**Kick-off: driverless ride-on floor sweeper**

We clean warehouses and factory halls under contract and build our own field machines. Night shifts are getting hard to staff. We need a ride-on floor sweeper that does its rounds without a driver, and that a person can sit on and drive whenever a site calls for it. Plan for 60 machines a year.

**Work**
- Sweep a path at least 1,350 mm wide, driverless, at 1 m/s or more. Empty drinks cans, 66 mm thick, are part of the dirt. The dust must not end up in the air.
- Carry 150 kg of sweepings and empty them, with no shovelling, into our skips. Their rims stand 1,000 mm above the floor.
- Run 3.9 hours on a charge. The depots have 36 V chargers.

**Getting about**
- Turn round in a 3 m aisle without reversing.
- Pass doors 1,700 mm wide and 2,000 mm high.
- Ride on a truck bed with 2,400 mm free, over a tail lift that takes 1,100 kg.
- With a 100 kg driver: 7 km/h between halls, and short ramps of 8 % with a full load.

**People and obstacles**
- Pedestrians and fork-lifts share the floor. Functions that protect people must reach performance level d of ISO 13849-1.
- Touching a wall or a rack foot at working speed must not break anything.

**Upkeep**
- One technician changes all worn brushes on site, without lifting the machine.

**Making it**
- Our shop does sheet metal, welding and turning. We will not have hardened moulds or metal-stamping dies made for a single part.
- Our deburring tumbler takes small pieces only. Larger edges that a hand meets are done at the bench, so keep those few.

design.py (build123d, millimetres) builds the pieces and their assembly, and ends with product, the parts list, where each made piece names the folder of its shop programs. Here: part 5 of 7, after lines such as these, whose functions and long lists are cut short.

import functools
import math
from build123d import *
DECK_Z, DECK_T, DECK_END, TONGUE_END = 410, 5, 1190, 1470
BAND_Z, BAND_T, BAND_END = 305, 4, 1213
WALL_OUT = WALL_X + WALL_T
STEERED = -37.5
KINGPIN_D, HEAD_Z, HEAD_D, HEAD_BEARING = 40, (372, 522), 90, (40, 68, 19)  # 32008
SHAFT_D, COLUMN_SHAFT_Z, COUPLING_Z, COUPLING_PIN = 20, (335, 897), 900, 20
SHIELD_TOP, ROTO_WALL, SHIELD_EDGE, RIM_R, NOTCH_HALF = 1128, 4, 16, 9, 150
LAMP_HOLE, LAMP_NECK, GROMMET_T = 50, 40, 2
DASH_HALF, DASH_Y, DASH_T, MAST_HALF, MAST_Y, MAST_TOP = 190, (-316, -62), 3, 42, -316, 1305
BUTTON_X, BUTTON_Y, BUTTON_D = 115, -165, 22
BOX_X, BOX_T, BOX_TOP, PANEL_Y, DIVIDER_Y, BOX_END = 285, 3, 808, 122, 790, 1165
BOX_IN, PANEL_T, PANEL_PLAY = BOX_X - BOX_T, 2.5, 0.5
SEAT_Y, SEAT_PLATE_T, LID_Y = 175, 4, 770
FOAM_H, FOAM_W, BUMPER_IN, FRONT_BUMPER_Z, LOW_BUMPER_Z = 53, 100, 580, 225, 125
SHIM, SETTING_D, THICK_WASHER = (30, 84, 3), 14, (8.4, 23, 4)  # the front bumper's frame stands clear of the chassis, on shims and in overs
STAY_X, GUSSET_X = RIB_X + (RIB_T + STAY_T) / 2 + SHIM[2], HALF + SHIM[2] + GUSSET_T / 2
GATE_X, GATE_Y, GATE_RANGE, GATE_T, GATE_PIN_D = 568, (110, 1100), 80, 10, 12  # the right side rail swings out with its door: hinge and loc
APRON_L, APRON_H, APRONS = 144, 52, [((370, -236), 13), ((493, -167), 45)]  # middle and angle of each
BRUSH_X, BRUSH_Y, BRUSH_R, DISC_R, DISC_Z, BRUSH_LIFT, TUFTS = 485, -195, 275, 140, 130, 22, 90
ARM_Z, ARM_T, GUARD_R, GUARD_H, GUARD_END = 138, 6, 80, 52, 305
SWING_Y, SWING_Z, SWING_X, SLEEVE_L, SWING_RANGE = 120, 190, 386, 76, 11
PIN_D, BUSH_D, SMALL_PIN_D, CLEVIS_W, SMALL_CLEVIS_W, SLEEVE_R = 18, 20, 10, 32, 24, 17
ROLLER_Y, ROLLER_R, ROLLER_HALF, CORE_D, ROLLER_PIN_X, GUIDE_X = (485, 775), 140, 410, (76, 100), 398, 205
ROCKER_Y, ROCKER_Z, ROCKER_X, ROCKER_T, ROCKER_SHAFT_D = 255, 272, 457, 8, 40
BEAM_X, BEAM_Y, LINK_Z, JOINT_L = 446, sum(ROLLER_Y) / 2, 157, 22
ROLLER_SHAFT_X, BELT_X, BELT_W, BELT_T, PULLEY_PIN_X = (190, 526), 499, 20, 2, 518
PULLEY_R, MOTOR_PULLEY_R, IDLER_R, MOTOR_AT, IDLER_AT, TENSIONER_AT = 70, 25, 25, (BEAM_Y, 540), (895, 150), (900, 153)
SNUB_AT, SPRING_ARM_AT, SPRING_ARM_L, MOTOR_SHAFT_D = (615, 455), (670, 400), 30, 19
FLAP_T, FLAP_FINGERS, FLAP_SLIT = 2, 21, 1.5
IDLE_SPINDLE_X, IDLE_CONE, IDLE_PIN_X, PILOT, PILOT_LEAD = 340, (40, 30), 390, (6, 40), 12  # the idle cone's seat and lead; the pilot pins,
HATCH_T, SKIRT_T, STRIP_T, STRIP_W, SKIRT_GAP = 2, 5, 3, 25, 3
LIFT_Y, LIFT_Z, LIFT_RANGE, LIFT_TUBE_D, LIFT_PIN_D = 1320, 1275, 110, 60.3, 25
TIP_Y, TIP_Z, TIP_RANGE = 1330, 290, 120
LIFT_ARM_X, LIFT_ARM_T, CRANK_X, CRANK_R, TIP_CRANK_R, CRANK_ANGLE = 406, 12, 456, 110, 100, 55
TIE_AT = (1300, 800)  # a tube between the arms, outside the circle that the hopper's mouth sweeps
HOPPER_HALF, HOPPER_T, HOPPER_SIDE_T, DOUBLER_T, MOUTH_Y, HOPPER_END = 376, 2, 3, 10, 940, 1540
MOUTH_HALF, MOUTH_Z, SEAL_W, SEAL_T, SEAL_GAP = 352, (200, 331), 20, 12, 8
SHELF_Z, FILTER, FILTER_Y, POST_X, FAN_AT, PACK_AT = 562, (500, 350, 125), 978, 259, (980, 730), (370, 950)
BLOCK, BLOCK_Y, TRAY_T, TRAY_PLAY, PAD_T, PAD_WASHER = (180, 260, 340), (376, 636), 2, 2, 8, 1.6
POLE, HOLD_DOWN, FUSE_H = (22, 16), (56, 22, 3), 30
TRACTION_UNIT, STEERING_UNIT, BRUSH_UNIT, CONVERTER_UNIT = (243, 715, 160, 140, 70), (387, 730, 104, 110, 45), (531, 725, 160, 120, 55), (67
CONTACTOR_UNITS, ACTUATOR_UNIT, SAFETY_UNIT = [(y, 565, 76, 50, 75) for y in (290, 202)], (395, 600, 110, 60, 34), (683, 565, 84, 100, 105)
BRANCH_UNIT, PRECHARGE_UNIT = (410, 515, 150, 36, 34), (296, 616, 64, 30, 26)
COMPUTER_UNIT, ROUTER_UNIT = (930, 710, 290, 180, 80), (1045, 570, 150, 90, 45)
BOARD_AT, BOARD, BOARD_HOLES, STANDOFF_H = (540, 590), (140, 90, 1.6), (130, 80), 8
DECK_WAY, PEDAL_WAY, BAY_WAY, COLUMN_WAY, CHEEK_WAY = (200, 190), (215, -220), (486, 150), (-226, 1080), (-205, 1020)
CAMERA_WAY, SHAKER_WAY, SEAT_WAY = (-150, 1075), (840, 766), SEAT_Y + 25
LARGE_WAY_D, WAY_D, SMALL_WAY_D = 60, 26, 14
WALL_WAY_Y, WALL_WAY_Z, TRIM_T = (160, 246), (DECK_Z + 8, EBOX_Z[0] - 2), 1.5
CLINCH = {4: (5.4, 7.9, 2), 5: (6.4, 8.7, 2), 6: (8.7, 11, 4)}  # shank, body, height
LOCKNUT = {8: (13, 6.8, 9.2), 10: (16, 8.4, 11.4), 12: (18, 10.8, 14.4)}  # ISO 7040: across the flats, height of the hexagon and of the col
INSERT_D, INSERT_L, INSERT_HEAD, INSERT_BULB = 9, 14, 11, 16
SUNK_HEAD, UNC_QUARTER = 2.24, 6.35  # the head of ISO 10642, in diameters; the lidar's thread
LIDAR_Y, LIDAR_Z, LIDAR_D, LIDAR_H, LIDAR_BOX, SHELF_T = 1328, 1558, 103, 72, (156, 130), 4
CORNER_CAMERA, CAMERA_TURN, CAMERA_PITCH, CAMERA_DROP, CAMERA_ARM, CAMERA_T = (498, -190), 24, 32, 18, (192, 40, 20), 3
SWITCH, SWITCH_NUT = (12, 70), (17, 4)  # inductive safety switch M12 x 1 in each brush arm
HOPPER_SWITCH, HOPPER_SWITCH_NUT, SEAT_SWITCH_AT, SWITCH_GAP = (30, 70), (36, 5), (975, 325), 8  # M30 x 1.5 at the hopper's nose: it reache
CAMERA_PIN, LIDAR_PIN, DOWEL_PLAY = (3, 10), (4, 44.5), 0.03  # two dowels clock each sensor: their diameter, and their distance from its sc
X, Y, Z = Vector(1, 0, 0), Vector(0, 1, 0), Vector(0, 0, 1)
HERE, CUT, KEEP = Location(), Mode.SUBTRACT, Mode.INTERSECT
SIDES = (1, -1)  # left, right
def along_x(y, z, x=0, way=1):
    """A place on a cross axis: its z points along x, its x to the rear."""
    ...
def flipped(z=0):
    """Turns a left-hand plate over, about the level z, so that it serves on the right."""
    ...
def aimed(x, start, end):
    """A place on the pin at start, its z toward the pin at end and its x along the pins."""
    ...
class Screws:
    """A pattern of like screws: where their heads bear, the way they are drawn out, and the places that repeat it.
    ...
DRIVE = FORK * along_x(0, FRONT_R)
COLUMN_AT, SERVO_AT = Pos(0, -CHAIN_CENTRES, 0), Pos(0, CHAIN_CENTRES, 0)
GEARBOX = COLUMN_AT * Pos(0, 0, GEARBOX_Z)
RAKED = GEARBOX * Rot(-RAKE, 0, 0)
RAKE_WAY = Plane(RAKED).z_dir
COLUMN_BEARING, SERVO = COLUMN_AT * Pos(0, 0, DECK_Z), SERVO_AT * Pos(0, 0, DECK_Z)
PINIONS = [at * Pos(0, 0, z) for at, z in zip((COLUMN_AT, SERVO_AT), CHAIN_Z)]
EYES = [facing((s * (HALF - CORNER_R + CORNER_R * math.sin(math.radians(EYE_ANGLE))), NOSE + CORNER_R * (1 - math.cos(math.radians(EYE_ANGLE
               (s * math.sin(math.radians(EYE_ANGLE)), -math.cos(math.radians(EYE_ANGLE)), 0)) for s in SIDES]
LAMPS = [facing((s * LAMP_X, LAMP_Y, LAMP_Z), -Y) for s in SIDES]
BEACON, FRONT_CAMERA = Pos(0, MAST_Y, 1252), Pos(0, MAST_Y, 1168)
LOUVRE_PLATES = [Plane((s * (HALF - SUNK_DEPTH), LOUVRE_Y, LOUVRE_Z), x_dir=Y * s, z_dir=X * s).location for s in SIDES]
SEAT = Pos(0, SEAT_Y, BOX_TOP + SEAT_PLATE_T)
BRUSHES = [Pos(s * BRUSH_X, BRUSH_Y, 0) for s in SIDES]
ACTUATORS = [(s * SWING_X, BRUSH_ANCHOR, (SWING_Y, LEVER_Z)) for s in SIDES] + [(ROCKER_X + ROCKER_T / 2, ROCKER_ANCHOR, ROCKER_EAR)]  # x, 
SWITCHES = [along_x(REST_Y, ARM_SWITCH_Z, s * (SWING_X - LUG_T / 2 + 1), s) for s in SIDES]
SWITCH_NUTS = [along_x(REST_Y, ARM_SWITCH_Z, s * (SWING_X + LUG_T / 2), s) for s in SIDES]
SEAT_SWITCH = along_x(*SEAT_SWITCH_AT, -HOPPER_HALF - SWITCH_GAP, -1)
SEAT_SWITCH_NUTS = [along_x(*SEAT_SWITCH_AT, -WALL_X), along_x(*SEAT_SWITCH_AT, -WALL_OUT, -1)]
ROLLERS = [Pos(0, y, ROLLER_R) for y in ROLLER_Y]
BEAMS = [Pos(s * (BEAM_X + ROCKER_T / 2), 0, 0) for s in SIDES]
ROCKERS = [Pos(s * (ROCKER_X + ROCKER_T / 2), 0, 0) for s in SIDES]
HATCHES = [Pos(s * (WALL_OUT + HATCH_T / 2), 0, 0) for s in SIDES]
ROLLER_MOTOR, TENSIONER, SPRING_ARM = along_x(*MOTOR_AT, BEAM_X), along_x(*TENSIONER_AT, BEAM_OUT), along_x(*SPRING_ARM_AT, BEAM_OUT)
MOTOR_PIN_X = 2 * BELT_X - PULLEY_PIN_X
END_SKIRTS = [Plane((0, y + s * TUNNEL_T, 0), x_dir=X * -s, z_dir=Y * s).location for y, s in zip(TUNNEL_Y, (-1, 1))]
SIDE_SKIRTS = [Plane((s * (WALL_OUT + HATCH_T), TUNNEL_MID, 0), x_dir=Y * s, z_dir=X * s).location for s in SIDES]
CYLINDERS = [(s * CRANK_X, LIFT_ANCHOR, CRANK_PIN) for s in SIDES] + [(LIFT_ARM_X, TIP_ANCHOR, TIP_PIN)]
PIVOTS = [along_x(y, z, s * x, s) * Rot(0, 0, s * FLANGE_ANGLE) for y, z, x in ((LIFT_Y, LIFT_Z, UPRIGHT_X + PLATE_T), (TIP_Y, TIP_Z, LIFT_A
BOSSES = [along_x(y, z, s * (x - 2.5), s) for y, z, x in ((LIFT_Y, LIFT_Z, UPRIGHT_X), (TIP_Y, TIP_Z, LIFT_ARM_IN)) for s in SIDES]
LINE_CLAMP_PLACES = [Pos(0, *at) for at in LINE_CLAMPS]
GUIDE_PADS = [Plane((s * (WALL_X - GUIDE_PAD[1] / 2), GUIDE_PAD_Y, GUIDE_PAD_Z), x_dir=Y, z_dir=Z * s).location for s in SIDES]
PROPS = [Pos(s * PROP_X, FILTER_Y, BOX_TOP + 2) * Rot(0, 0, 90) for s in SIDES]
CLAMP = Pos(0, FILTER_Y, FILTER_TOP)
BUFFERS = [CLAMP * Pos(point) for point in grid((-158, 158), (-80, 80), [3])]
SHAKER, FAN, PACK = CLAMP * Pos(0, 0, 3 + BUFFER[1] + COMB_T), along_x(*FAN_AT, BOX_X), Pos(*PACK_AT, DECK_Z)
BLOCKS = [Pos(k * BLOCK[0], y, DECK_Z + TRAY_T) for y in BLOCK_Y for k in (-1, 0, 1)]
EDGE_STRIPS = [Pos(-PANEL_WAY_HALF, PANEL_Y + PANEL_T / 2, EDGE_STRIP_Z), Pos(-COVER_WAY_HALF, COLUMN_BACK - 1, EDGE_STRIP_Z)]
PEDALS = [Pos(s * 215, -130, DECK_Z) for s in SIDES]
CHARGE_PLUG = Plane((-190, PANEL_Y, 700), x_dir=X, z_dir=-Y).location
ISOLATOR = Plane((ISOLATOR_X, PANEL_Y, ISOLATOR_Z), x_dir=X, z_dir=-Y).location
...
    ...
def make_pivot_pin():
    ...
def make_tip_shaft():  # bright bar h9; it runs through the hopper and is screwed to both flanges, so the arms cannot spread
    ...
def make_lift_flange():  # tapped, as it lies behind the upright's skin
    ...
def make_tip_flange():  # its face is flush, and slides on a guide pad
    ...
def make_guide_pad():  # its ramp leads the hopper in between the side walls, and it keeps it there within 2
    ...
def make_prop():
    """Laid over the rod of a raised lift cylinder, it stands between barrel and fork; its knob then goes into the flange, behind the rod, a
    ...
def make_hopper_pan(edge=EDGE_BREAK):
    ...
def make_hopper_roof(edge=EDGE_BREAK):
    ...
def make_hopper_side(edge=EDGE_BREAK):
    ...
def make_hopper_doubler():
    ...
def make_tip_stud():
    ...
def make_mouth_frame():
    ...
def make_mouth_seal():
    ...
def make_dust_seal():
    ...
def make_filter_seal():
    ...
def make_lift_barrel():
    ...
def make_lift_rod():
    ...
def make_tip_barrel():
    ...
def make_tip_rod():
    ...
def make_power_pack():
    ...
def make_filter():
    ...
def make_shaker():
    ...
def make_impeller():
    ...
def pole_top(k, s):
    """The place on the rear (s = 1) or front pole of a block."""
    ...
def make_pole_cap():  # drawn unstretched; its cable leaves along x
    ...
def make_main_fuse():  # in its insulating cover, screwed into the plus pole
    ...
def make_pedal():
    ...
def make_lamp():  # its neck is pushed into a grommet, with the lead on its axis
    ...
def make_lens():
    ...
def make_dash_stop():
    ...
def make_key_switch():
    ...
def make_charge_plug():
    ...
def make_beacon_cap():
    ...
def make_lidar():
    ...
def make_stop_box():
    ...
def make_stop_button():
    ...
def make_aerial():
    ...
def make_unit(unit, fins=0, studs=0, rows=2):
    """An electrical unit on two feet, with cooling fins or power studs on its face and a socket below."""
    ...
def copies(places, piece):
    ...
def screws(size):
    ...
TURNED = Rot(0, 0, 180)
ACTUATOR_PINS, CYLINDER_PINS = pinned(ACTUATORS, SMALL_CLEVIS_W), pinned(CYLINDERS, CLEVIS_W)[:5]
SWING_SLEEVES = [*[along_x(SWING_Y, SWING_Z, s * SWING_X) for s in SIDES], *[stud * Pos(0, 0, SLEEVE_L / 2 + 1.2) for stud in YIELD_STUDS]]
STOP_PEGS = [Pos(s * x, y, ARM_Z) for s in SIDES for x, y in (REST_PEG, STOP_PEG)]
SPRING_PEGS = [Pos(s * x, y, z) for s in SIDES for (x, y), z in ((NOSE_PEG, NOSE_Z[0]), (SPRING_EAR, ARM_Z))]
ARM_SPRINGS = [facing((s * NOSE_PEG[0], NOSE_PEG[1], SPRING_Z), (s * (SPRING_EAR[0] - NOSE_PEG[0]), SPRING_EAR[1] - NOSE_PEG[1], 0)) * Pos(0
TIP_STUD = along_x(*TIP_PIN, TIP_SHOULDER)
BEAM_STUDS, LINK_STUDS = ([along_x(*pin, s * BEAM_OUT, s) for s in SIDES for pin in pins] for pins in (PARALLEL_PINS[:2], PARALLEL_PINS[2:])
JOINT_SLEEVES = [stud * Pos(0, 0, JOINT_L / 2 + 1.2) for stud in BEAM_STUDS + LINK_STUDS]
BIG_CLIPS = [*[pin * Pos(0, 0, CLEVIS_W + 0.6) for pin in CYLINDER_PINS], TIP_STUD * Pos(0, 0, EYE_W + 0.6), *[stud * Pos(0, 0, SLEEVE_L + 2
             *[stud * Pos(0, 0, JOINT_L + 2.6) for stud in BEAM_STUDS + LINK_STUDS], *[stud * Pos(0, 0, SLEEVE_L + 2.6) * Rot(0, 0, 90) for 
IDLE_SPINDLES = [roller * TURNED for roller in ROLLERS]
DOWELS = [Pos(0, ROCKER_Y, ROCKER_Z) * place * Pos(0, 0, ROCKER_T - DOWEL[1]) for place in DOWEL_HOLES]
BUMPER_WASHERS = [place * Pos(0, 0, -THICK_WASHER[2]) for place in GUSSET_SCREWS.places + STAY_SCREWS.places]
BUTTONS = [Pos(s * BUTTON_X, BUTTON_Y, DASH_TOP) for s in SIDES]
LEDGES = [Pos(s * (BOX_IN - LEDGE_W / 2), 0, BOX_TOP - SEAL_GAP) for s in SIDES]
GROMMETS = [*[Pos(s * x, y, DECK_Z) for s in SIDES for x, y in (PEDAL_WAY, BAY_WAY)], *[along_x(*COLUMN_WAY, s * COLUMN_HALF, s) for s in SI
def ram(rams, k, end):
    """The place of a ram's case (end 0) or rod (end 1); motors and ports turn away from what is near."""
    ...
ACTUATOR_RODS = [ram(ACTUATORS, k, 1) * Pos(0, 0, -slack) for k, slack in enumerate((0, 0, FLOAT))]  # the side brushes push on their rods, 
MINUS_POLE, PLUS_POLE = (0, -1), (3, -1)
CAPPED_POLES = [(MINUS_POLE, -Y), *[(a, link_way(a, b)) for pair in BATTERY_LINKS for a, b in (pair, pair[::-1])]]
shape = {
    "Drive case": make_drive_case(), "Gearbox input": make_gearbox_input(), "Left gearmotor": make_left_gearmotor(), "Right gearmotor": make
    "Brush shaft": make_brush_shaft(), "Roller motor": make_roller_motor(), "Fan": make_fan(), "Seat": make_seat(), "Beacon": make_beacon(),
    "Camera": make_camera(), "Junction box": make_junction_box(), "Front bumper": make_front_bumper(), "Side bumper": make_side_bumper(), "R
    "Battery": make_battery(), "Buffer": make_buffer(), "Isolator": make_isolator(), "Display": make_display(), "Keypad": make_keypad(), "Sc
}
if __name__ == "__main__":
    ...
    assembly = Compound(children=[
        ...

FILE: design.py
        RAKED * shape["Gearbox input"],  # Gearbox input-1
        RAKED * make_steering_wheel(),  # Steering wheel-1
        HERE * make_column_boot(),  # Column boot-1
        *copies([*[at * Rot(0, 90, 0) for at in (*[at * Pos(0, 0, PINION_PIN) for at in PINIONS], *[COLUMN_AT * Pos(0, 0, COUPLING_Z - s * COUPLING_PIN) for s in SIDES])], *[at * Pos(PULLEY_PIN_X, 0, 0) for at in ROLLERS],
                 GATE_STOP_AT * Pos(0, 0, 16 - GATE_T)], make_spring_pin(6, 32)),  # Spring pin
        Pos(MOTOR_PIN_X, *MOTOR_AT) * make_spring_pin(5, 32),  # Motor pin-1
        CABLE_CLAMP * make_cable_clamp(),  # Cable clamp-1

        *copies([HERE, flipped(ARM_Z + ARM_T / 2)], make_swing_plate()),  # Swing plate
        *copies([HERE, flipped(ARM_Z + ARM_T + GUARD_H / 2)], make_brush_guard()),  # Brush guard
        *copies([Pos(s * SWING_X, 0, 0) for s in SIDES], make_swing_lever()),  # Swing lever
        *copies([Pos(s * SWING_X, 0, 0) for s in SIDES], make_swing_nose()),  # Swing nose
        *copies(SWING_SLEEVES, make_swing_sleeve()),  # Swing sleeve
        *copies([at * Rot(turn, 0, 0) * Pos(0, 0, SLEEVE_L / 2) for at in SWING_SLEEVES for turn in (0, 180)], make_bush(PIN_D, BUSH_D, 26, 1, 17)),  # Swing bush
        *copies(STOP_PEGS, make_stop_peg()),  # Stop peg
        *copies(SPRING_PEGS, make_spring_peg()),  # Spring peg
        *copies(ARM_SPRINGS, make_arm_spring()),  # Arm spring
        *copies(SWITCHES, make_switch(*SWITCH)),  # Safety switch
        *copies(SWITCH_NUTS, make_nut(SWITCH[0], *SWITCH_NUT)),  # Switch nut
        SEAT_SWITCH * make_switch(*HOPPER_SWITCH),  # Hopper switch-1

        *copies(SEAT_SWITCH_NUTS, make_nut(HOPPER_SWITCH[0], *HOPPER_SWITCH_NUT)),  # Hopper switch nut
        BRUSHES[0] * shape["Left gearmotor"],  # Left gearmotor-1
        BRUSHES[1] * shape["Right gearmotor"],  # Right gearmotor-1
        BRUSHES[0] * shape["Brush shaft"],  # Left brush shaft-1
        BRUSHES[1] * shape["Brush shaft"],  # Right brush shaft-1
        *copies(BRUSHES, make_side_brush()),  # Side brush
        *copies([at * Pos(0, 0, DISC_Z - 30) for at in BRUSHES], make_ring(*THICK_WASHER)),  # Brush washer
        *copies([ram(ACTUATORS, k, 0) for k in range(3)], make_actuator()),  # Actuator
        *copies(ACTUATOR_RODS, make_actuator_rod()),  # Actuator rod
        *copies(ACTUATOR_PINS, make_actuator_pin()),  # Actuator pin
        *copies([pin * Pos(0, 0, SMALL_CLEVIS_W + 0.55) * TURNED for pin in ACTUATOR_PINS], make_clip(8, 16, 1)),  # Small clip

        *copies([along_x(ROCKER_Y, ROCKER_Z, s * WALL_OUT, s) for s in SIDES], make_rocker_bush()),  # Rocker bush
        Pos(0, ROCKER_Y, ROCKER_Z) * make_rocker_shaft(),  # Rocker shaft-1
        ROCKERS[0] * make_drive_rocker(),  # Drive rocker-1
        ROCKERS[1] * make_idle_rocker(),  # Idle rocker-1
        *copies(DOWELS[:2], make_dowel(*DOWEL)),  # Dowel
        *copies(DOWELS[2:], make_dowel(*PILOT)),  # Pilot pin
        BEAMS[0] * make_drive_beam(),  # Drive beam-1
        BEAMS[1] * make_idle_beam(),  # Idle beam-1
        *copies(BEAM_STUDS, make_beam_stud()),  # Beam stud
        *copies(ROCKERS, make_level_link()),  # Level link
        *copies(JOINT_SLEEVES, make_joint_sleeve()),  # Joint sleeve
        *copies([at * Rot(turn, 0, 0) * Pos(0, 0, JOINT_L / 2) for at in JOINT_SLEEVES for turn in (0, 180)], make_bush(PIN_D, BUSH_D, 26, 1, 9)),  # Joint bush
        *copies(HATCHES, make_hatch()),  # Hatch
        *copies(ROLLERS, make_roller_shaft()),  # Roller shaft
        *copies(IDLE_SPINDLES, make_idle_spindle()),  # Idle spindle
        *copies([along_x(y, ROLLER_R, GUIDE_X) for y in ROLLER_Y], make_core_guide()),  # Core guide
        *copies([along_x(y, ROLLER_R, -ROLLER_HALF, -1) for y in ROLLER_Y], make_idle_cone()),  # Idle cone
        *copies([at * Pos(x, 0, 0) for places, x in ((ROLLERS, GUIDE_X), (IDLE_SPINDLES, IDLE_PIN_X)) for at in places], make_spring_pin(8, 70)),  # Guide pin
        *copies(ROLLERS, make_roller()),  # Roller
        *copies([along_x(y, ROLLER_R, ROLLER_HALF) for y in ROLLER_Y], make_roller_hub()),  # Roller hub
        *copies([at * Pos(ROLLER_PIN_X, 0, 0) for at in ROLLERS], make_spring_pin(8, 100)),  # Drive pin
        *copies([along_x(y, ROLLER_R, BELT_X) for y in ROLLER_Y], make_roller_pulley()),  # Roller pulley
        ROLLER_MOTOR * shape["Roller motor"],  # Roller motor-1
        ROLLER_MOTOR * make_roller_rotor(),  # Roller rotor-1
        along_x(*MOTOR_AT, BELT_X, -1) * make_motor_pulley(),  # Motor pulley-1
        TENSIONER * make_tensioner(),  # Tensioner-1
        along_x(*IDLER_AT, BELT_X) * make_idler(),  # Idler-1
        SPRING_ARM * make_spring_arm(),  # Spring arm-1
        along_x(*SNUB_AT, BELT_X) * make_idler(),  # Snub roller-1
        HERE * make_belt(),  # Belt-1
        END_SKIRTS[0] * make_front_flap(),  # Front flap-1
        END_SKIRTS[1] * make_end_skirt(),  # End skirt-1
        *copies([at * Pos(0, 0, t) for at, t in zip(END_SKIRTS, (FLAP_T, SKIRT_T))], make_end_strip()),  # End strip
        *copies(SIDE_SKIRTS, make_side_skirt()),  # Side skirt
        *copies([at * Pos(0, 0, SKIRT_T) for at in SIDE_SKIRTS], make_side_strip()),  # Side strip

        Pos(0, LIFT_Y, LIFT_Z) * make_lift_tube(),  # Lift tube-1
        *copies([Pos(s * LIFT_ARM_X, 0, 0) for s in SIDES], make_lift_arm()),  # Lift arm
        Pos(0, *TIE_AT) * make_arm_tie(),  # Arm tie-1
        Pos(0, TIP_Y, TIP_Z) * make_tip_shaft(),  # Tip shaft-1
        *copies(LINE_CLAMP_PLACES, make_line_clamp()),  # Line clamp
        *copies([along_x(LIFT_Y, LIFT_Z, s * CRANK_X) * Rot(0, 0, -CRANK_ANGLE) for s in SIDES], make_lift_crank()),  # Lift crank
        *copies(BOSSES, make_pivot_boss()),  # Pivot boss
        *copies(BOSSES, make_bush(LIFT_PIN_D, 28, 35, 1.5, 21.5)),  # Pivot bush
        *copies(PIVOTS[:2], make_pivot_pin()),  # Pivot pin
        *copies(PIVOTS[:2], make_lift_flange()),  # Lift flange
        *copies(PIVOTS[2:], make_tip_flange()),  # Tip flange
        HERE * make_hopper_pan(),  # Hopper pan-1
        HERE * make_hopper_roof(),  # Hopper roof-1
        *copies([Pos(s * (HOPPER_HALF - HOPPER_SIDE_T / 2), 0, 0) for s in SIDES], make_hopper_side()),  # Hopper side
        *copies([Pos(s * (HOPPER_HALF + DOUBLER_T / 2), 0, 0) for s in SIDES], make_hopper_doubler()),  # Hopper doubler
        TIP_STUD * make_tip_stud(),  # Tip stud-1
        HERE * make_mouth_frame(),  # Mouth frame-1
        HERE * make_mouth_seal(),  # Mouth seal-1
        HERE * make_dust_seal(),  # Dust seal-1
        *copies([ram(CYLINDERS, k, 0) for k in (0, 1)], make_lift_barrel()),  # Lift barrel
        *copies([ram(CYLINDERS, k, 1) for k in (0, 1)], make_lift_rod()),  # Lift rod
        ram(CYLINDERS, 2, 0) * make_tip_barrel(),  # Tip barrel-1
        ram(CYLINDERS, 2, 1) * make_tip_rod(),  # Tip rod-1
        *copies(CYLINDER_PINS, make_cylinder_pin()),  # Cylinder pin
        *copies([along_x(*pin, x) for x, *pins in CYLINDERS[:2] for pin in pins], make_pin_bush()),  # Pin bush
        *copies(GUIDE_PADS, make_guide_pad()),  # Guide pad
        *copies(PROPS, make_prop()),  # Prop
        *copies(KNOBS.places, make_knob()),  # Knob M6x10
        *copies([at * TURNED for at in BIG_CLIPS], make_clip(12, 23, 1.3)),  # Clip
        PACK * make_power_pack(),  # Power pack-1

        Pos(0, FILTER_Y, SHELF_Z) * make_filter_seal(),  # Filter seal-1
        Pos(0, FILTER_Y, SHELF_Z + SEAL_GAP) * make_filter(),  # Filter-1
        *copies(LEDGES, make_lid_seal()),  # Lid seal
        CLAMP * make_filter_clamp(),  # Filter clamp-1
        *copies(BUFFERS, shape["Buffer"]),  # Buffer
        SHAKER * make_shaker_comb(),  # Shaker comb-1
        SHAKER * make_shaker(),  # Shaker-1
        FAN * shape["Fan"],  # Fan-1
        FAN * make_impeller(),  # Impeller-1
        HERE * make_filter_lid(),  # Filter lid-1
        HERE * make_tray_liner(),  # Tray liner-1
        *copies(BLOCKS, shape["Battery"]),  # Battery
        *copies([Plane(pole_top(*pole).position, x_dir=way, z_dir=Z).location for pole, way in CAPPED_POLES], make_pole_cap()),  # Pole cap
        pole_top(*PLUS_POLE) * make_main_fuse(),  # Main fuse-1
        ISOLATOR * shape["Isolator"],  # Isolator-1
        HERE * make_hold_down(),  # Hold-down-1
        *copies([place * Pos(0, 0, -HOLD_DOWN[2] - PAD_WASHER) for place in HOLD_DOWN_SCREWS.places], make_ring(6.4, 18, PAD_WASHER)),  # Pad washer
        HERE * make_front_panel(),  # Front panel-1
        CHARGE_PLUG * make_charge_plug(),  # Charge plug-1
        HERE * make_seat_plate(),  # Seat plate-1
        SEAT * shape["Seat"],  # Seat-1
        *copies(PEDALS, make_pedal()),  # Pedal

        HERE * make_electrical_box(),  # Electrical box-1
        *copies(BOX_ENDS, make_box_end()),  # Box end
        HERE * make_electrical_lid(),  # Electrical lid-1
        HERE * make_box_seal(),  # Box seal-1
        HERE * make_cable_entry(),  # Cable entry-1
        on_panel(TRACTION_UNIT) * make_unit(TRACTION_UNIT, studs=5),  # Traction controller-1
        on_panel(STEERING_UNIT) * make_unit(STEERING_UNIT, studs=3),  # Steering controller-1
        on_panel(BRUSH_UNIT) * make_unit(BRUSH_UNIT, studs=6),  # Brush controller-1
        on_panel(CONVERTER_UNIT) * make_unit(CONVERTER_UNIT, fins=5),  # Converter-1
        *copies([on_panel(u) for u in CONTACTOR_UNITS], make_unit(CONTACTOR_UNITS[0], studs=2)),  # Contactor
        on_panel(ACTUATOR_UNIT) * make_unit(ACTUATOR_UNIT, studs=2),  # Actuator controller-1
        on_panel(BRANCH_UNIT) * make_unit(BRANCH_UNIT, studs=8, rows=0),  # Branch fuses-1
        on_panel(PRECHARGE_UNIT) * make_unit(PRECHARGE_UNIT, studs=2, rows=0),  # Precharge resistor-1
        on_panel(SAFETY_UNIT) * make_unit(SAFETY_UNIT, rows=4),  # Safety controller-1
        on_panel(COMPUTER_UNIT, BOX_X) * make_unit(COMPUTER_UNIT, fins=16),  # Computer-1
        on_panel(ROUTER_UNIT, BOX_X) * make_unit(ROUTER_UNIT),  # Router-1
        *copies(STANDOFFS, make_ring(3, 4.2, STANDOFF_H)),  # Standoff
        BOARD_PLACE * make_interface_board(),  # Interface board-1

        FRONT_RAIL * make_front_rail(),  # Front rail-1
        *copies(CORNER_RAILS, make_corner_rail()),  # Corner rail
        *copies([Pos(s * GUSSET_X, 0, 0) for s in SIDES], make_gusset()),  # Gusset
        *copies([Pos(s * STAY_X, 0, 0) for s in SIDES], make_bumper_stay()),  # Bumper stay
        *copies(SHIMS, make_shim()),  # Shim
        *copies(BUMPER_WASHERS, make_ring(*THICK_WASHER)),  # Bumper washer
        *copies([HERE, flipped(RAIL_TOP - 1.5)], make_corner_plate()),  # Corner plate
        *copies([Pos(s * x, y, RAIL_TOP) * Rot(0, 0, s * angle) for s in SIDES for (x, y), angle in APRONS], make_apron()),  # Apron
        HERE * shape["Front bumper"],  # Front bumper-1
        SCANNER_AT * make_scanner_plate(),  # Scanner plate-1
        SCANNER_AT * shape["Scanner"],  # Scanner-1
        SIDE_RAILS[0] * make_side_rail(),  # Side rail-1
        *copies(SIDE_BRACKETS[:2], make_side_bracket()),  # Side bracket
        SIDE_RAILS[1] * make_gate_rail(),  # Gate rail-1
        *copies(GATE_BRACKETS, make_gate_bracket()),  # Gate bracket
        GATE_PINS[0] * make_hinge_screw(),  # Hinge screw-1
        GATE_BRACKETS[0] * make_hinge_strap(),  # Hinge strap-1
        GATE_PINS[1] * make_lock_pin(),  # Lock pin-1
        *copies(DOOR_TABS, make_door_tab()),  # Door tab
        HERE * make_belt_guard(),  # Belt guard-1
        *copies([HERE, flipped(LOW_BUMPER_Z)], shape["Side bumper"]),  # Side bumper
        REAR_RAIL * make_rear_rail(),  # Rear rail-1
        HERE * shape["Rear bumper"],  # Rear bumper-1
        *copies([at * Rot(0, 0, turn) for at, turn in zip(EYES, (-45, 5))], make_eye_bolt()),  # Eye bolt
        *copies([at * Pos(0, 0, -BAND_T - 0.4) * Rot(180, 0, 0) for at in EYES], make_lock_nut(12)),  # Nut M12

        *copies(Screws.nuts("Nut M8"), make_lock_nut(8)),  # Nut M8
        *copies(Screws.nuts("Nut M10"), make_lock_nut(10)),  # Nut M10
        *copies(Screws.nuts("Clinch nut M4"), make_clinch_nut(4)),  # Clinch nut M4
        *copies(Screws.nuts("Clinch nut M5"), make_clinch_nut(5)),  # Clinch nut M5
        *copies(Screws.nuts("Clinch nut M6"), make_clinch_nut(6)),  # Clinch nut M6

        *copies([Pos(s * DECK_WAY[0], DECK_WAY[1], DECK_Z) for s in SIDES], make_grommet(LARGE_WAY_D, 53)),  # Large grommet
        *copies(GROMMETS, make_grommet(WAY_D, 21)),  # Grommet
        *copies([Pos(0, SEAT_WAY, BOX_TOP + SEAT_PLATE_T), along_x(*SHAKER_WAY, BOX_X)], make_grommet(SMALL_WAY_D, 6.5)),  # Small grommet
        *copies([Pos(BOX_IN, 0, 0), flipped(sum(WALL_WAY_Z) / 2) * Pos(BOX_IN, 0, 0)], make_edge_trim()),  # Edge trim
        *copies(EDGE_STRIPS, make_edge_strip()),  # Edge strip
        HERE * make_shield(),  # Shield-1
        HERE * make_left_cover(),  # Left cover-1
        HERE * make_right_cover(),  # Right cover-1
        *copies(INSERTS + COVER_INSERTS[0] + COVER_INSERTS[1], make_insert()),  # Insert
        *copies(LOUVRE_PLATES, make_louvre_plate()),  # Louvre plate
        HERE * make_left_door(),  # Left door-1
        HERE * make_right_door(),  # Right door-1
        *copies(DOOR_PULLS, shape["Door pull"]),  # Door pull
        *copies([place * Pos(0, 0, -1.6) for place in DOOR_SCREWS.places], make_ring(6.4, 18, 1.6)),  # Door washer
        HERE * make_column_cover(),  # Column cover-1
        HERE * make_head_cover(),  # Head cover-1
        HERE * make_dash(),  # Dash-1
        HERE * make_mast(),  # Mast-1
        *copies(LAMPS, make_lamp()),  # Lamp
        *copies(LAMPS, make_lens()),  # Lens
        *copies(LAMPS, make_grommet(LAMP_HOLE, LAMP_NECK)),  # Lamp grommet
        CONSOLES[0] * shape["Display"],  # Display-1
        CONSOLES[1] * shape["Keypad"],  # Keypad-1
        BUTTONS[0] * make_dash_stop(),  # Dash stop-1
        BUTTONS[1] * make_key_switch(),  # Key switch-1
        *copies([at * Pos(0, 0, -DASH_T - 6) for at in BUTTONS], make_nut(BUTTON_D, 27, 6)),  # Panel nut
        BEACON * shape["Beacon"],  # Beacon-1
        BEACON * make_beacon_cap(),  # Beacon cap-1
        FRONT_CAMERA * shape["Front camera"],  # Front camera-1
        *copies(CAMERA_ARMS, make_camera_arm()),  # Camera arm
        *copies(REAR_BRACKETS, make_camera_bracket()),  # Camera bracket
        *copies(CAMERAS, shape["Camera"]),  # Camera
        *copies([at * Pos(0, 0, -CAMERA_T - 0.5) for at in CAMERA_DOWELS], make_dowel(CAMERA_PIN[0], 8)),  # Camera dowel
        HERE * make_lidar_box(),  # Lidar box-1
        LIDAR * make_lidar(),  # Lidar-1
        LIDAR * Pos(0, 0, 19) * make_ring(LIDAR_D - 8, LIDAR_D - 1, 38),  # Lidar window-1
        *copies([at * Pos(0, 0, -3) for at in LIDAR_DOWELS], make_dowel(LIDAR_PIN[0], 8)),  # Lidar dowel
        LIDAR * Pos(0, 0, -2) * Rot(180, 0, 0) * make_lidar_screw(),  # Lidar screw-1
        Pos(0, LIDAR_Y, LIDAR_FLOOR) * shape["Junction box"],  # Junction box-1
        STOP_BOX * make_stop_box(),  # Stop box-1
        STOP_BOX * make_stop_button(),  # Stop button-1
        AERIAL * make_aerial(),  # Aerial-1

        *screws("Bolt M10x16"),  # Bolt M10x16
        *screws("Button screw M5x8"),  # Button screw M5x8
        *screws("Button screw M6x8"),  # Button screw M6x8
        *screws("Button screw M6x10"),  # Button screw M6x10
        *screws("Button screw M6x12"),  # Button screw M6x12
        *screws("Button screw M6x16"),  # Button screw M6x16
        *screws("Screw M3x8"),  # Screw M3x8
        *screws("Screw M4x8"),  # Screw M4x8
        *screws("Screw M4x10"),  # Screw M4x10
        *screws("Screw M5x8"),  # Screw M5x8
        *screws("Screw M5x10"),  # Screw M5x10
        *screws("Screw M5x12"),  # Screw M5x12
        *screws("Screw M5x30"),  # Screw M5x30
        *screws("Screw M5x40"),  # Screw M5x40
        *screws("Screw M6x10"),  # Screw M6x10
        *screws("Screw M6x12"),  # Screw M6x12
        *screws("Screw M6x16"),  # Screw M6x16
        *screws("Screw M6x30"),  # Screw M6x30
        *screws("Screw M8x16"),  # Screw M8x16
        *screws("Screw M8x20"),  # Screw M8x20
        *screws("Screw M8x25"),  # Screw M8x25
        *screws("Screw M8x30"),  # Screw M8x30
        *screws("Screw M8x40"),  # Screw M8x40
        *screws("Screw M8x55"),  # Screw M8x55
        *screws("Screw M8x70"),  # Screw M8x70
        *screws("Screw M10x20"),  # Screw M10x20
        *screws("Screw M10x30"),  # Screw M10x30
        *screws("Screw M12x25"),  # Screw M12x25
        *screws("Sunk screw M5x12"),  # Sunk screw M5x12
        *screws("Sunk screw M8x20"),  # Sunk screw M8x20
    ])

    # ------------------------------------------------------------ product

    DARK, LIGHT, ZINC, BLACK, STEEL = "#48484a paint", "#c9cdd0 paint", "zinc steel", "black plastic", "steel"
    S235, S355, DC01, C45, ALU = "mild steel S235", "structural steel S355", "steel DC01", "steel C45", "aluminium 6061-T6"
    MADE = {
        (S235, DARK): "Deck, Band, Side wall, Tunnel front, Tunnel rear, Hood, Dust seat, Seat cheek, Deck rib, Tongue rib, Axle plate, Lid ledge, Hold-down pad, Brush lug, Rocker lug, Cylinder lug, Column, Left box wall, Right box wall, Divider, Rear wall, Filter shelf, "
                      "Dust chute, Filter post, Battery tray, Belt shield, Upright plate, Left upright, Right upright, Lower bar, Crossbar, Crossbar cap, Crossbar stub, Guard rod, Lidar shelf, Swing plate, Brush guard, "
                      "Swing lever, Swing nose, Stop peg, Spring peg, Drive rocker, Idle rocker, Drive beam, Idle beam, Level link, Hatch, Hopper pan, Hopper roof, Hopper side, Hopper doubler, Mouth frame, Rear rail, Filter clamp, Shaker comb, Filter lid, Prop, Hold-down, Seat plate, Dash, Mast",
        (S355, DARK): "Head doubler, Stub axle, Swing stud, Link stud, Beam stud, Fork, Kingpin, Swing sleeve, Joint sleeve, Lift tube, Arm tie, Lift arm, Lift crank, Pivot boss, Tip stud",
        (S355, ZINC): "Head tube, Axle spacer, Chain wheel, Pivot pin, Lift flange, Tip flange",
        (S235, ZINC): "Spacer ring, End strip, Side strip, Shim",
        (S235, LIGHT): "Front rail, Corner rail, Gusset, Corner plate, Apron, Scanner plate, Side rail, Side bracket, Gate rail, Gate bracket, Hinge strap, Door tab, Bumper stay, Belt guard, Camera arm, Camera bracket",
        (DC01, DARK): "Column cover, Head cover, Electrical box, Box end, Electrical lid",
        (DC01, "#b4bfc2 paint"): "Front panel, Louvre plate",
        (DC01, LIGHT): "Lidar box",
        (C45, ZINC): "Wheel hub, Column shaft, Actuator pin, Cylinder pin, Rocker shaft, Roller shaft, Idle spindle, Tip shaft",
        ("spring steel", ZINC): "Arm spring",
        (ALU, "aluminium"): "Head cap, Roller pulley, Motor pulley",
        ("acetal (POM)", BLACK): "Rocker bush, Roller hub, Core guide, Idle cone, Guide pad",
        ("rubber NR", "black rubber"): "Front flap, End skirt, Side skirt",
        ("foam", "black rubber"): "Mouth seal, Dust seal, Filter seal",
        ("HDPE", "#d4d7d9 plastic"): "Shield, Left cover, Right cover",
        ("ABS", "#d4d7d9 plastic"): "Left door, Right door",
        ("FR4", "green plastic"): "Interface board",
    }

    def thread(male, d, pitch, start, end):
        return {"male": male, "d": d, "pitch": pitch, "from": [0, 0, start], "to": [0, 0, end]}

    def tapped(solid):
        """The tapped holes of a bought unit."""
        found = []
        for face in solid.faces().filter_by(GeomType.CYLINDER):
            ends = [e for e in face.edges().filter_by(GeomType.CIRCLE) if e.is_closed]
            if len(ends) == 2 and round(2 * ends[0].radius, 2) in (4, 5, 6, 8, 10) and face.normal_at(ends[0] @ 0).dot(ends[0].arc_center - ends[0] @ 0) > 0:
                d = round(2 * ends[0].radius)
                found.append({"male": False, "d": d, "pitch": PITCHES[d], "from": list(ends[0].arc_center), "to": list(ends[1].arc_center)})
        return found

    WHEEL_DRIVE = "wheel drive 36 V AC motor 1.2 kW with motor encoder and separate two-channel safety encoder 24 V, two-stage helical gearbox 21:1, spring-applied brake 16 N m and solid tyre 300 x 100"
    SERVO_UNIT = "servo motor 36 V 300 W with encoder and planetary gearbox 50:1"
    COLUMN_UNIT = "bevel gearbox 1:1 for steering columns, 150 degrees, with torque sensor 5 V"
    ROLLER_DRIVE, SNUBBER = "brushless motor 36 V 750 W 1400 rpm with its own electronics", "belt tensioner with rubber-sprung arm, 350 N, and ball-bearing roller 50"
    WORM, FAN_UNIT = "motor 36 V 100 W with worm gearbox 35:1, %s hand", "brushless motor 36 V 600 W with its own electronics and suction fan, impeller 124"
    ACTUATOR = "linear actuator 24 V 1500 N, stroke 50, self-locking, with end switches, potentiometer and slotted fork"
    LIFT_RAM, TIP_RAM = "hydraulic cylinder 40/22 x 185 with check valve and position sensor", "hydraulic cylinder 32/18 x 180 with check valve and position sensor"
    BOUGHT = {  # name: what is ordered, finish, material, grams
        "Wheel bearing inner": ("ball bearing 6206-2RS", STEEL, "steel", 75), "Wheel bearing outer": ("ball bearing 6206-2RS", STEEL, "steel", 125),
        "Head bearing inner": ("taper roller bearing 32008", STEEL, "steel", 150), "Head bearing outer": ("taper roller bearing 32008", STEEL, "steel", 120),
        "Bearing housing": ("flange bearing unit UCFL204", "#39506b paint", "cast iron", 330), "Bearing insert": ("flange bearing unit UCFL204", STEEL, "steel", 120),
        "Axle washer": ("washer ISO 7093 M12", ZINC, "steel", 22), "Brush washer": ("washer DIN 6340 M8", ZINC, "steel", 11), "Door washer": ("washer ISO 7093 M6", ZINC, "steel", 3),
        "Bumper washer": ("washer DIN 6340 M8", ZINC, "steel", 11), "Pad washer": ("washer ISO 7093 M6", ZINC, "steel", 3), "Hub cap": ("hub cap 62", ZINC, "steel", 55),
        "Hinge screw": ("shoulder screw ISO 7379 12x55, M10", "blackened steel", "steel", 70),
        "Lock pin": ("ball lock pin 12 x 60 with push button", STEEL, "stainless steel", 85), "Line clamp": ("line clamp for two hoses 10 and two leads 5", BLACK, "PP", 30),
        "Safety switch": ("inductive safety switch M12x1 24 V, PL d, flush, range 4", STEEL, "stainless steel", 35), "Switch nut": ("lock nut M12x1", STEEL, "stainless steel", 3),
        "Hopper switch": ("inductive safety switch M30x1.5 24 V, PL d, non-flush, range 15", STEEL, "stainless steel", 140), "Hopper switch nut": ("lock nut M30x1.5", STEEL, "stainless steel", 17),
        "Rear rim": ("solid-tyred wheel 360 x 100, 5 holes on 112", "#b5d3dc paint", "steel", 3400), "Rear tyre": ("solid-tyred wheel 360 x 100, 5 holes on 112", "#4a4a48 rubber", "rubber", 7000),
        "Drive case": (WHEEL_DRIVE, "#6d6d6b paint", "cast iron", 19000), "Drive hub": (WHEEL_DRIVE, "#555553 paint", "cast iron", 7000), "Front tyre": (WHEEL_DRIVE, "#4a4a48 rubber", "rubber", 5000),
        "Locknut": ("locknut KMK 7 M35x1.5, self-locking", STEEL, "steel", 90), "Head seal": ("shaft seal 50x68x8 NBR in a steel case", "black rubber", "steel", 28),
        "Encoder": ("bearingless two-channel absolute safety encoder 24 V, PL d, CANopen Safety", "aluminium", "aluminium", 130), "Encoder hub": ("magnet collar, bore 20, tapped M5", STEEL, "steel", 65),
        "Chain": ("roller chain 08B-1, 60 links", "blackened steel", "steel", 530), "Pinion": ("sprocket 08B-1, 12 teeth, bore 20, hardened", STEEL, "steel", 160),
        "Steering servo": (SERVO_UNIT, "black paint", "aluminium", 5200), "Servo shaft": (SERVO_UNIT, STEEL, "steel", 500),
        "Column gearbox": (COLUMN_UNIT, "aluminium", "aluminium", 1900), "Gearbox output": (COLUMN_UNIT, STEEL, "steel", 350), "Gearbox input": (COLUMN_UNIT, STEEL, "steel", 600),
        "Column coupling": ("elastic coupling with torque limiter 20 N m, bores 20", STEEL, "steel", 650), "Cable clamp": ("cable clamp for 14, 7 and 5", BLACK, "PP", 20),
        "Steering wheel": ("steering wheel 350 with spinner knob", "#3c3c3e plastic", "PP", 1300), "Column boot": ("steering column boot 44", "#b9b9bb rubber", "rubber", 120),
        "Spring pin": ("spring pin ISO 8752 6x32", "blackened steel", "steel", 5), "Motor pin": ("spring pin ISO 8752 5x32", "blackened steel", "steel", 3),
        "Drive pin": ("spring pin ISO 8752 8x100", "blackened steel", "steel", 24), "Guide pin": ("spring pin ISO 8752 8x70", "blackened steel", "steel", 17),
        "Joint bush": ("flanged plain bush 18x20x9, PTFE composite", "bronze", "bronze", 6), "Pin bush": ("plain bush 18x20x12, PTFE composite", "bronze", "bronze", 6),
        "Swing bush": ("flanged plain bush 18x20x17, PTFE composite", "bronze", "bronze", 9), "Pivot bush": ("flanged plain bush 25x28x21.5, PTFE composite", "bronze", "bronze", 25),
        "Left gearmotor": (WORM % "left", "#b4b6b8 paint", "aluminium", 3300), "Left brush shaft": (WORM % "left", STEEL, "steel", 400),
        "Right gearmotor": (WORM % "right", "#b4b6b8 paint", "aluminium", 3300), "Right brush shaft": (WORM % "right", STEEL, "steel", 400),
        "Side brush": ("side brush 550, polyamide bristles 0.6", "#4c4d52 plastic", "PA6", 2400), "Roller": ("roller brush 280 x 820, polyamide bristles 0.4", "#b9b56a plastic", "PA6", 5200),
        "Actuator": (ACTUATOR, "#77797b paint", "aluminium", 900), "Actuator rod": (ACTUATOR, STEEL, "stainless steel", 250),
        "Roller motor": (ROLLER_DRIVE, "black paint", "aluminium", 4800), "Roller rotor": (ROLLER_DRIVE, STEEL, "steel", 2600),
        "Tensioner": ("eccentric belt tensioner with ball-bearing roller 50", ZINC, "steel", 300), "Idler": ("eccentric belt tensioner with ball-bearing roller 50", BLACK, "PA6", 110),
        "Spring arm": (SNUBBER, ZINC, "steel", 480), "Snub roller": (SNUBBER, BLACK, "PA6", 110),
        "Belt": ("endless woven flat belt 20 x 2, polyester cord, for pulleys from 25, friction cover on both sides", "#2f5a3a rubber", "rubber", 85),
        "Lift barrel": (LIFT_RAM, "black paint", "steel", 4600), "Lift rod": (LIFT_RAM, "chrome", "steel", 1900), "Tip barrel": (TIP_RAM, "black paint", "steel", 1900), "Tip rod": (TIP_RAM, "chrome", "steel", 850),
        "Power pack": ("hydraulic power pack 36 V 800 W, relief 140 bar, two pressure-compensated proportional 4/3 valves, four coils 24 V", "#55585c paint", "steel", 15000),
        KNOBS.size: ("star knob 32 with stud M6x10", BLACK, "PA6", 22), "Door pull": ("finger pull 34, two M5", ZINC, "zinc", 25),
        "Filter": ("pleated panel filter 500 x 350 x 125, 9.5 m2", "#7fa3c8 plastic", "PP", 4500),
        "Shaker": ("vibration motor 24 V 40 W", "aluminium", "aluminium", 1700), "Buffer": ("rubber buffer 20 x 20, M6 both ends, 45 Shore", "black rubber", "rubber", 14),
        "Fan": (FAN_UNIT, "#55585c paint", "aluminium", 3600), "Impeller": (FAN_UNIT, "aluminium", "aluminium", 900),
        "Battery": ("traction battery block AGM 6 V 240 Ah", "#2c2c2e plastic", "PP", 43000), "Charge plug": ("charging connector SB120 36 V with pilot contact and spring cap", "#9a9c9e plastic", "PC", 150),
        "Pole cap": ("battery pole cap 22", "black rubber", "rubber", 6), "Isolator": ("battery isolator switch 48 V 250 A", BLACK, "PBT", 260),
        "Seat": ("driver's seat with armrests, slides and seat switch", "#737577 plastic", "PVC", 13000), "Pedal": ("electronic floor pedal 5 V, Hall sensor", BLACK, "PA6", 650),
        "Traction controller": ("AC motor controller 36 V 150 A with brake output", BLACK, "aluminium", 1700), "Steering controller": ("servo drive 36 V 30 A CANopen", BLACK, "aluminium", 600),
        "Brush controller": ("cleaning machine controller 36 V CANopen, five fused motor outputs of 10 to 60 A", BLACK, "aluminium", 1200), "Converter": ("isolated DC/DC converter 36 V to 24 V 400 W with enable input", "aluminium", "aluminium", 550),
        "Contactor": ("contactor 36 V 200 A with mirror contact, coil 24 V", BLACK, "PBT", 430), "Main fuse": ("battery terminal fuse 58 V 200 A in insulating cover, M8", "#a03020 plastic", "PBT", 70),
        "Actuator controller": ("actuator controller 36 V CANopen, three fused reversing outputs 24 V 8 A with potentiometer inputs", BLACK, "aluminium", 320),
        "Branch fuses": ("fuse block, four ways: 20 A, 50 A, 30 A and 5 A", BLACK, "PBT", 190), "Precharge resistor": ("power resistor 10 ohm 50 W in aluminium housing", "aluminium", "aluminium", 60),
        "Safety controller": ("safety controller 24 V, PL d, with 8k2 bumper inputs, safe speed and angle monitor, contactor feedback and CANopen Safety", "#e0c020 plastic", "PC", 480),
        "Scanner": ("safety laser scanner 24 V 4 W, PL d, protective field 3 m", BLACK, "aluminium", 670),
        "Display": ("display with five keys 24 V 3 W CANopen", BLACK, "PC", 130), "Keypad": ("keypad 24 V, twelve keys, four of them two-channel hold-to-run", BLACK, "PC", 110),
        "Computer": ("fanless computer 24 V 90 W", "#6b6e72 paint", "aluminium", 4200), "Router": ("mobile router and Ethernet switch 24 V 10 W", "#39506b paint", "aluminium", 600),
        # a bumper's threads lie in the aluminium rail inside its foam
        "Front bumper": ("safety bumper 100 x 53, U shape 1360 x 360, two-wire", "#dccf62 rubber", "foam", 3400), "Side bumper": ("safety bumper 100 x 53 x 1230, two-wire", "#dccf62 rubber", "foam", 2200),
        "Rear bumper": ("safety bumper 100 x 53, U shape 1360 x 430, two-wire with 8k2 end resistor", "#dccf62 rubber", "foam", 3700),
        "Tray liner": ("self-adhesive EPDM foam strip 15 x 3", "black rubber", "foam", 14), "Lid seal": ("self-adhesive EPDM foam strip 12 x 12", "black rubber", "foam", 7), "Edge trim": ("grommet 89 x 53, oblong", "black rubber", "rubber", 5),
        "Box seal": ("self-adhesive EPDM foam gasket 10 x 3", "black rubber", "foam", 9), "Cable entry": ("dust-tight cable entry 530 x 98 with foam fingers", "black rubber", "rubber", 60),
        "Lamp grommet": ("lamp grommet 50 x 40", "black rubber", "rubber", 9), "Insert": ("countersunk bulb rivet nut M6 for plastics, grip 1.5 to 7", ZINC, "steel", 4),
        "Lidar screw": ("button head screw 1/4-20 UNC x 5/16", STEEL, "stainless steel", 4),
        "Large grommet": ("grommet 60 x 53", "black rubber", "rubber", 8), "Grommet": ("grommet 26 x 21", "black rubber", "rubber", 3), "Small grommet": ("grommet 14 x 6.5", "black rubber", "rubber", 2),
        "Edge strip": ("clip-on EPDM edge strip for sheet 2 to 2.5, 80 long", "black rubber", "rubber", 4),
        "Eye bolt": ("eye bolt DIN 580 M12", ZINC, "steel", 180), "Panel nut": ("panel nut M22x1", BLACK, "PA6", 4),
        "Lamp": ("LED headlamp 24 V 9 W, 98 mm", "#8a857c paint", "aluminium", 210), "Lens": ("LED headlamp 24 V 9 W, 98 mm", "#fffdf2 plastic", "PC", 40),
        "Dash stop": ("emergency stop button 22 mm, two break contacts", "#d0453c plastic", "PA6", 60), "Key switch": ("key switch 22 mm 48 V, two contacts", BLACK, "PA6", 70),
        "Stop box": ("emergency stop button in a surface box, two break contacts", "#c4c4c0 plastic", "PC", 120), "Stop button": ("emergency stop button in a surface box, two break contacts", "#d0453c plastic", "PA6", 25),
        "Beacon": ("flashing beacon with sounder 24 V 5 W", "#dedcd6 plastic", "PC", 260), "Beacon cap": ("flashing beacon with sounder 24 V 5 W", "#ecd48a plastic", "PC", 30),
        "Front camera": ("time-of-flight camera 24 V 8 W", "#48484a paint", "aluminium", 520), "Camera": ("stereo depth camera 5 V 3 W in housing", "#8e9092 paint", "aluminium", 140),
        "Lidar": ("lidar, 16 lines, 24 V 8 W", "aluminium", "aluminium", 790), "Lidar window": ("lidar, 16 lines, 24 V 8 W", "#14525a plastic", "PC", 40),
        "Junction box": ("sensor interface box 24 V with inertial unit and camera hub", "#a9abac paint", "aluminium", 1100), "Aerial": ("mobile and GNSS aerial", "#77737f plastic", "ABS", 150),
    }
    OWN_THREADS = {"Locknut": [thread(False, 35, 1.5, 0, 13)], "Eye bolt": [thread(True, 12, 1.75, 0, -20)], "Insert": [thread(False, 6, 1, -ROTO_WALL, -INSERT_L)],
                   "Main fuse": [thread(True, 8, 1.25, 0, -12)], KNOBS.size: [thread(True, 6, 1, 0, -KNOBS.length)], "Lidar": [thread(False, UNC_QUARTER, 1.27, 0, 9)], "Lidar screw": [thread(True, UNC_QUARTER, 1.27, 0, -7.9)],
                   "Dash stop": [thread(True, BUTTON_D, 1, 0, -40)], "Key switch": [thread(True, BUTTON_D, 1, 0, -40)], "Panel nut": [thread(False, BUTTON_D, 1, 0, 6)],
                   "Hinge screw": [thread(True, 10, 1.5, 0, -16)], "Safety switch": [thread(True, SWITCH[0], 1, 0, SWITCH[1])], "Switch nut": [thread(False, SWITCH[0], 1, 0, SWITCH_NUT[1])],
                   "Hopper switch": [thread(True, HOPPER_SWITCH[0], 1.5, 0, HOPPER_SWITCH[1])], "Hopper switch nut": [thread(False, HOPPER_SWITCH[0], 1.5, 0, HOPPER_SWITCH_NUT[1])],
                   **{name: [{"male": False, "d": 5, "pitch": 0.8, "from": list(way.position), "to": list(way.position - X * 5)}] for name, way in (("Bearing insert", SET_SCREW), ("Encoder hub", HUB_SET_SCREW))},
                   "Left brush shaft": tapped(shape["Brush shaft"]), "Right brush shaft": tapped(shape["Brush shaft"]), **{name: tapped(solid) for name, solid in shape.items()}}
    STANDARD = {"Screw": "ISO4762", "Button screw": "ISO7380", "Sunk screw": "ISO10642", "Bolt": "ISO4017"}

    pieces = {name: {"folder": name.lower().replace(" ", "_").replace("-", "_"), "material": material, "finish": finish} for (material, finish), names in MADE.items() for name in names.split(", ")}
    pieces |= {name: {"bought": what, "finish": finish, "material": material, "grams": grams} | ({"threads": OWN_THREADS[name]} if name in OWN_THREADS else {}) for name, (what, finish, material, grams) in BOUGHT.items()}
    pieces |= {s.size: {"bought": f"{STANDARD[s.size.rpartition(' ')[0]]} {s.size.split()[-1]}"} for s in Screws.every if s is not KNOBS}
    pieces |= {name: {"bought": f"ISO2338 {d}x{length}"} for name, d, length in (("Dowel", *DOWEL), ("Pilot pin", *PILOT), ("Camera dowel", CAMERA_PIN[0], 8), ("Lidar dowel", LIDAR_PIN[0], 8))}
    pieces["Insert"]["set"] = True
    pieces |= {"Standoff": {"bought": "STANDOFF M3x8"}, "Clip": {"bought": "DIN6799 12"}, "Small clip": {"bought": "DIN6799 8"}, "Set screw": {"bought": "ISO4026 M5x5"}}
    pieces |= {f"Nut M{d}": {"bought": f"ISO7040 M{d}"} for d in LOCKNUT} | {f"Clinch nut M{d}": {"bought": f"CLINCH M{d}"} for d in CLINCH}

    def n(name, *numbers):
        """Copies of a piece by their numbers."""
        return [f"{name}-{k}" for k in numbers or (1,)]

    def one(names):
        """The first copy of each of these pieces."""
        return [f"{name}-1" for name in names.split(", ")]

    def share(pattern, k, parts=2):
        """The screws of a pattern that belong to its k-th place."""
        count = len(pattern.names) // parts
        return pattern.names[(k - 1) * count:k * count]

    joins, bodies, joints, loops, drives, stops, springs = [], {"frame": []}, [], [], [], [], []

    def join(how, first, *others):
        joins.extend([first, other, how] for other in others)

    def hinge(name, on, at, axis, span=None, **more):
        joints.append({"name": name, "type": "hinge", "on": on, "moves": name, "at": list(at), "axis": list(axis), **({"range": span} if span else {}), **more})

    def drive(joint, by, rated, peak, speed, brake=False):  # an actuator's self-locking screw and a cylinder's check valve count as its brake
        drives.append({"joint": joint, "by": by, "rated": rated, "peak": peak, "speed": speed, "brake": brake})

    def ram_joints(name, case, rod, on, moves, where, stroke):
        """An actuator or cylinder: its case swings on one pin, and its rod closes the loop at the other."""
        x, start, end = where
        bodies[f"{name} case"], bodies[f"{name} rod"] = [case], [rod]
        hinge(f"{name} case", on, (x, *start), X, [-15, 15])
        joints.append({"name": f"{name} rod", "type": "slide", "on": f"{name} case", "moves": f"{name} rod", "at": [x, *start], "axis": list(Plane(aimed(x, start, end)).z_dir), "range": stroke})
        loops.append({"between": [f"{name} rod", moves], "at": [x, *end], "axis": list(X)})

    # Steering and traction
    bodies["steering"] = [*one("Fork, Kingpin, Drive case, Locknut, Encoder hub"), "Set screw-6", *n("Spacer ring", 1, 2), *n("Chain wheel", 1, 2), *n("Head bearing inner", 1, 2), *SPROCKET_SCREWS.names, *DRIVE_SCREWS.names]
    bodies["front wheel"] = one("Drive hub, Front tyre")
    bodies["column shaft"] = [*one("Column shaft, Pinion, Bearing insert, Set screw, Column coupling, Gearbox output"), *n("Spring pin", 1, 3, 4)]
    bodies["servo shaft"] = ["Servo shaft-1", "Pinion-2", "Spring pin-2"]
    bodies["steering wheel"] = [*one("Gearbox input, Steering wheel"), *WHEEL_SCREW.names]
    hinge("steering", "frame", (0, 0, sum(HEAD_Z) / 2), Z, [-90 - STEERED, 90 - STEERED])
    hinge("front wheel", "steering", DRIVE.position, Plane(DRIVE).z_dir)
    hinge("column shaft", "frame", COLUMN_BEARING.position, Z)
    hinge("servo shaft", "frame", SERVO.position, Z)
    hinge("steering wheel", "frame", GEARBOX.position, RAKE_WAY)
    drive("steering", one("Steering servo, Servo shaft"), 150, 300, 60)  # 0.95 N m x 50 x 4 x 0.8
    drive("front wheel", one("Drive case, Drive hub"), 75, 230, 850, True)  # 3.8 N m x 21 x 0.94; 8 km/h
    join("weld", "Fork-1", "Kingpin-1")
    join("press", "Head tube-1", "Head seal-1", *n("Head bearing outer", 1, 2))
    join("press", "Column shaft-1", *n("Spring pin", 1, 3))
    join("press", "Gearbox output-1", "Spring pin-4")
    join("press", "Servo shaft-1", "Spring pin-2")
    join("press", "Column boot-1", "Column gearbox-1")  # the rubber is stretched over the neck
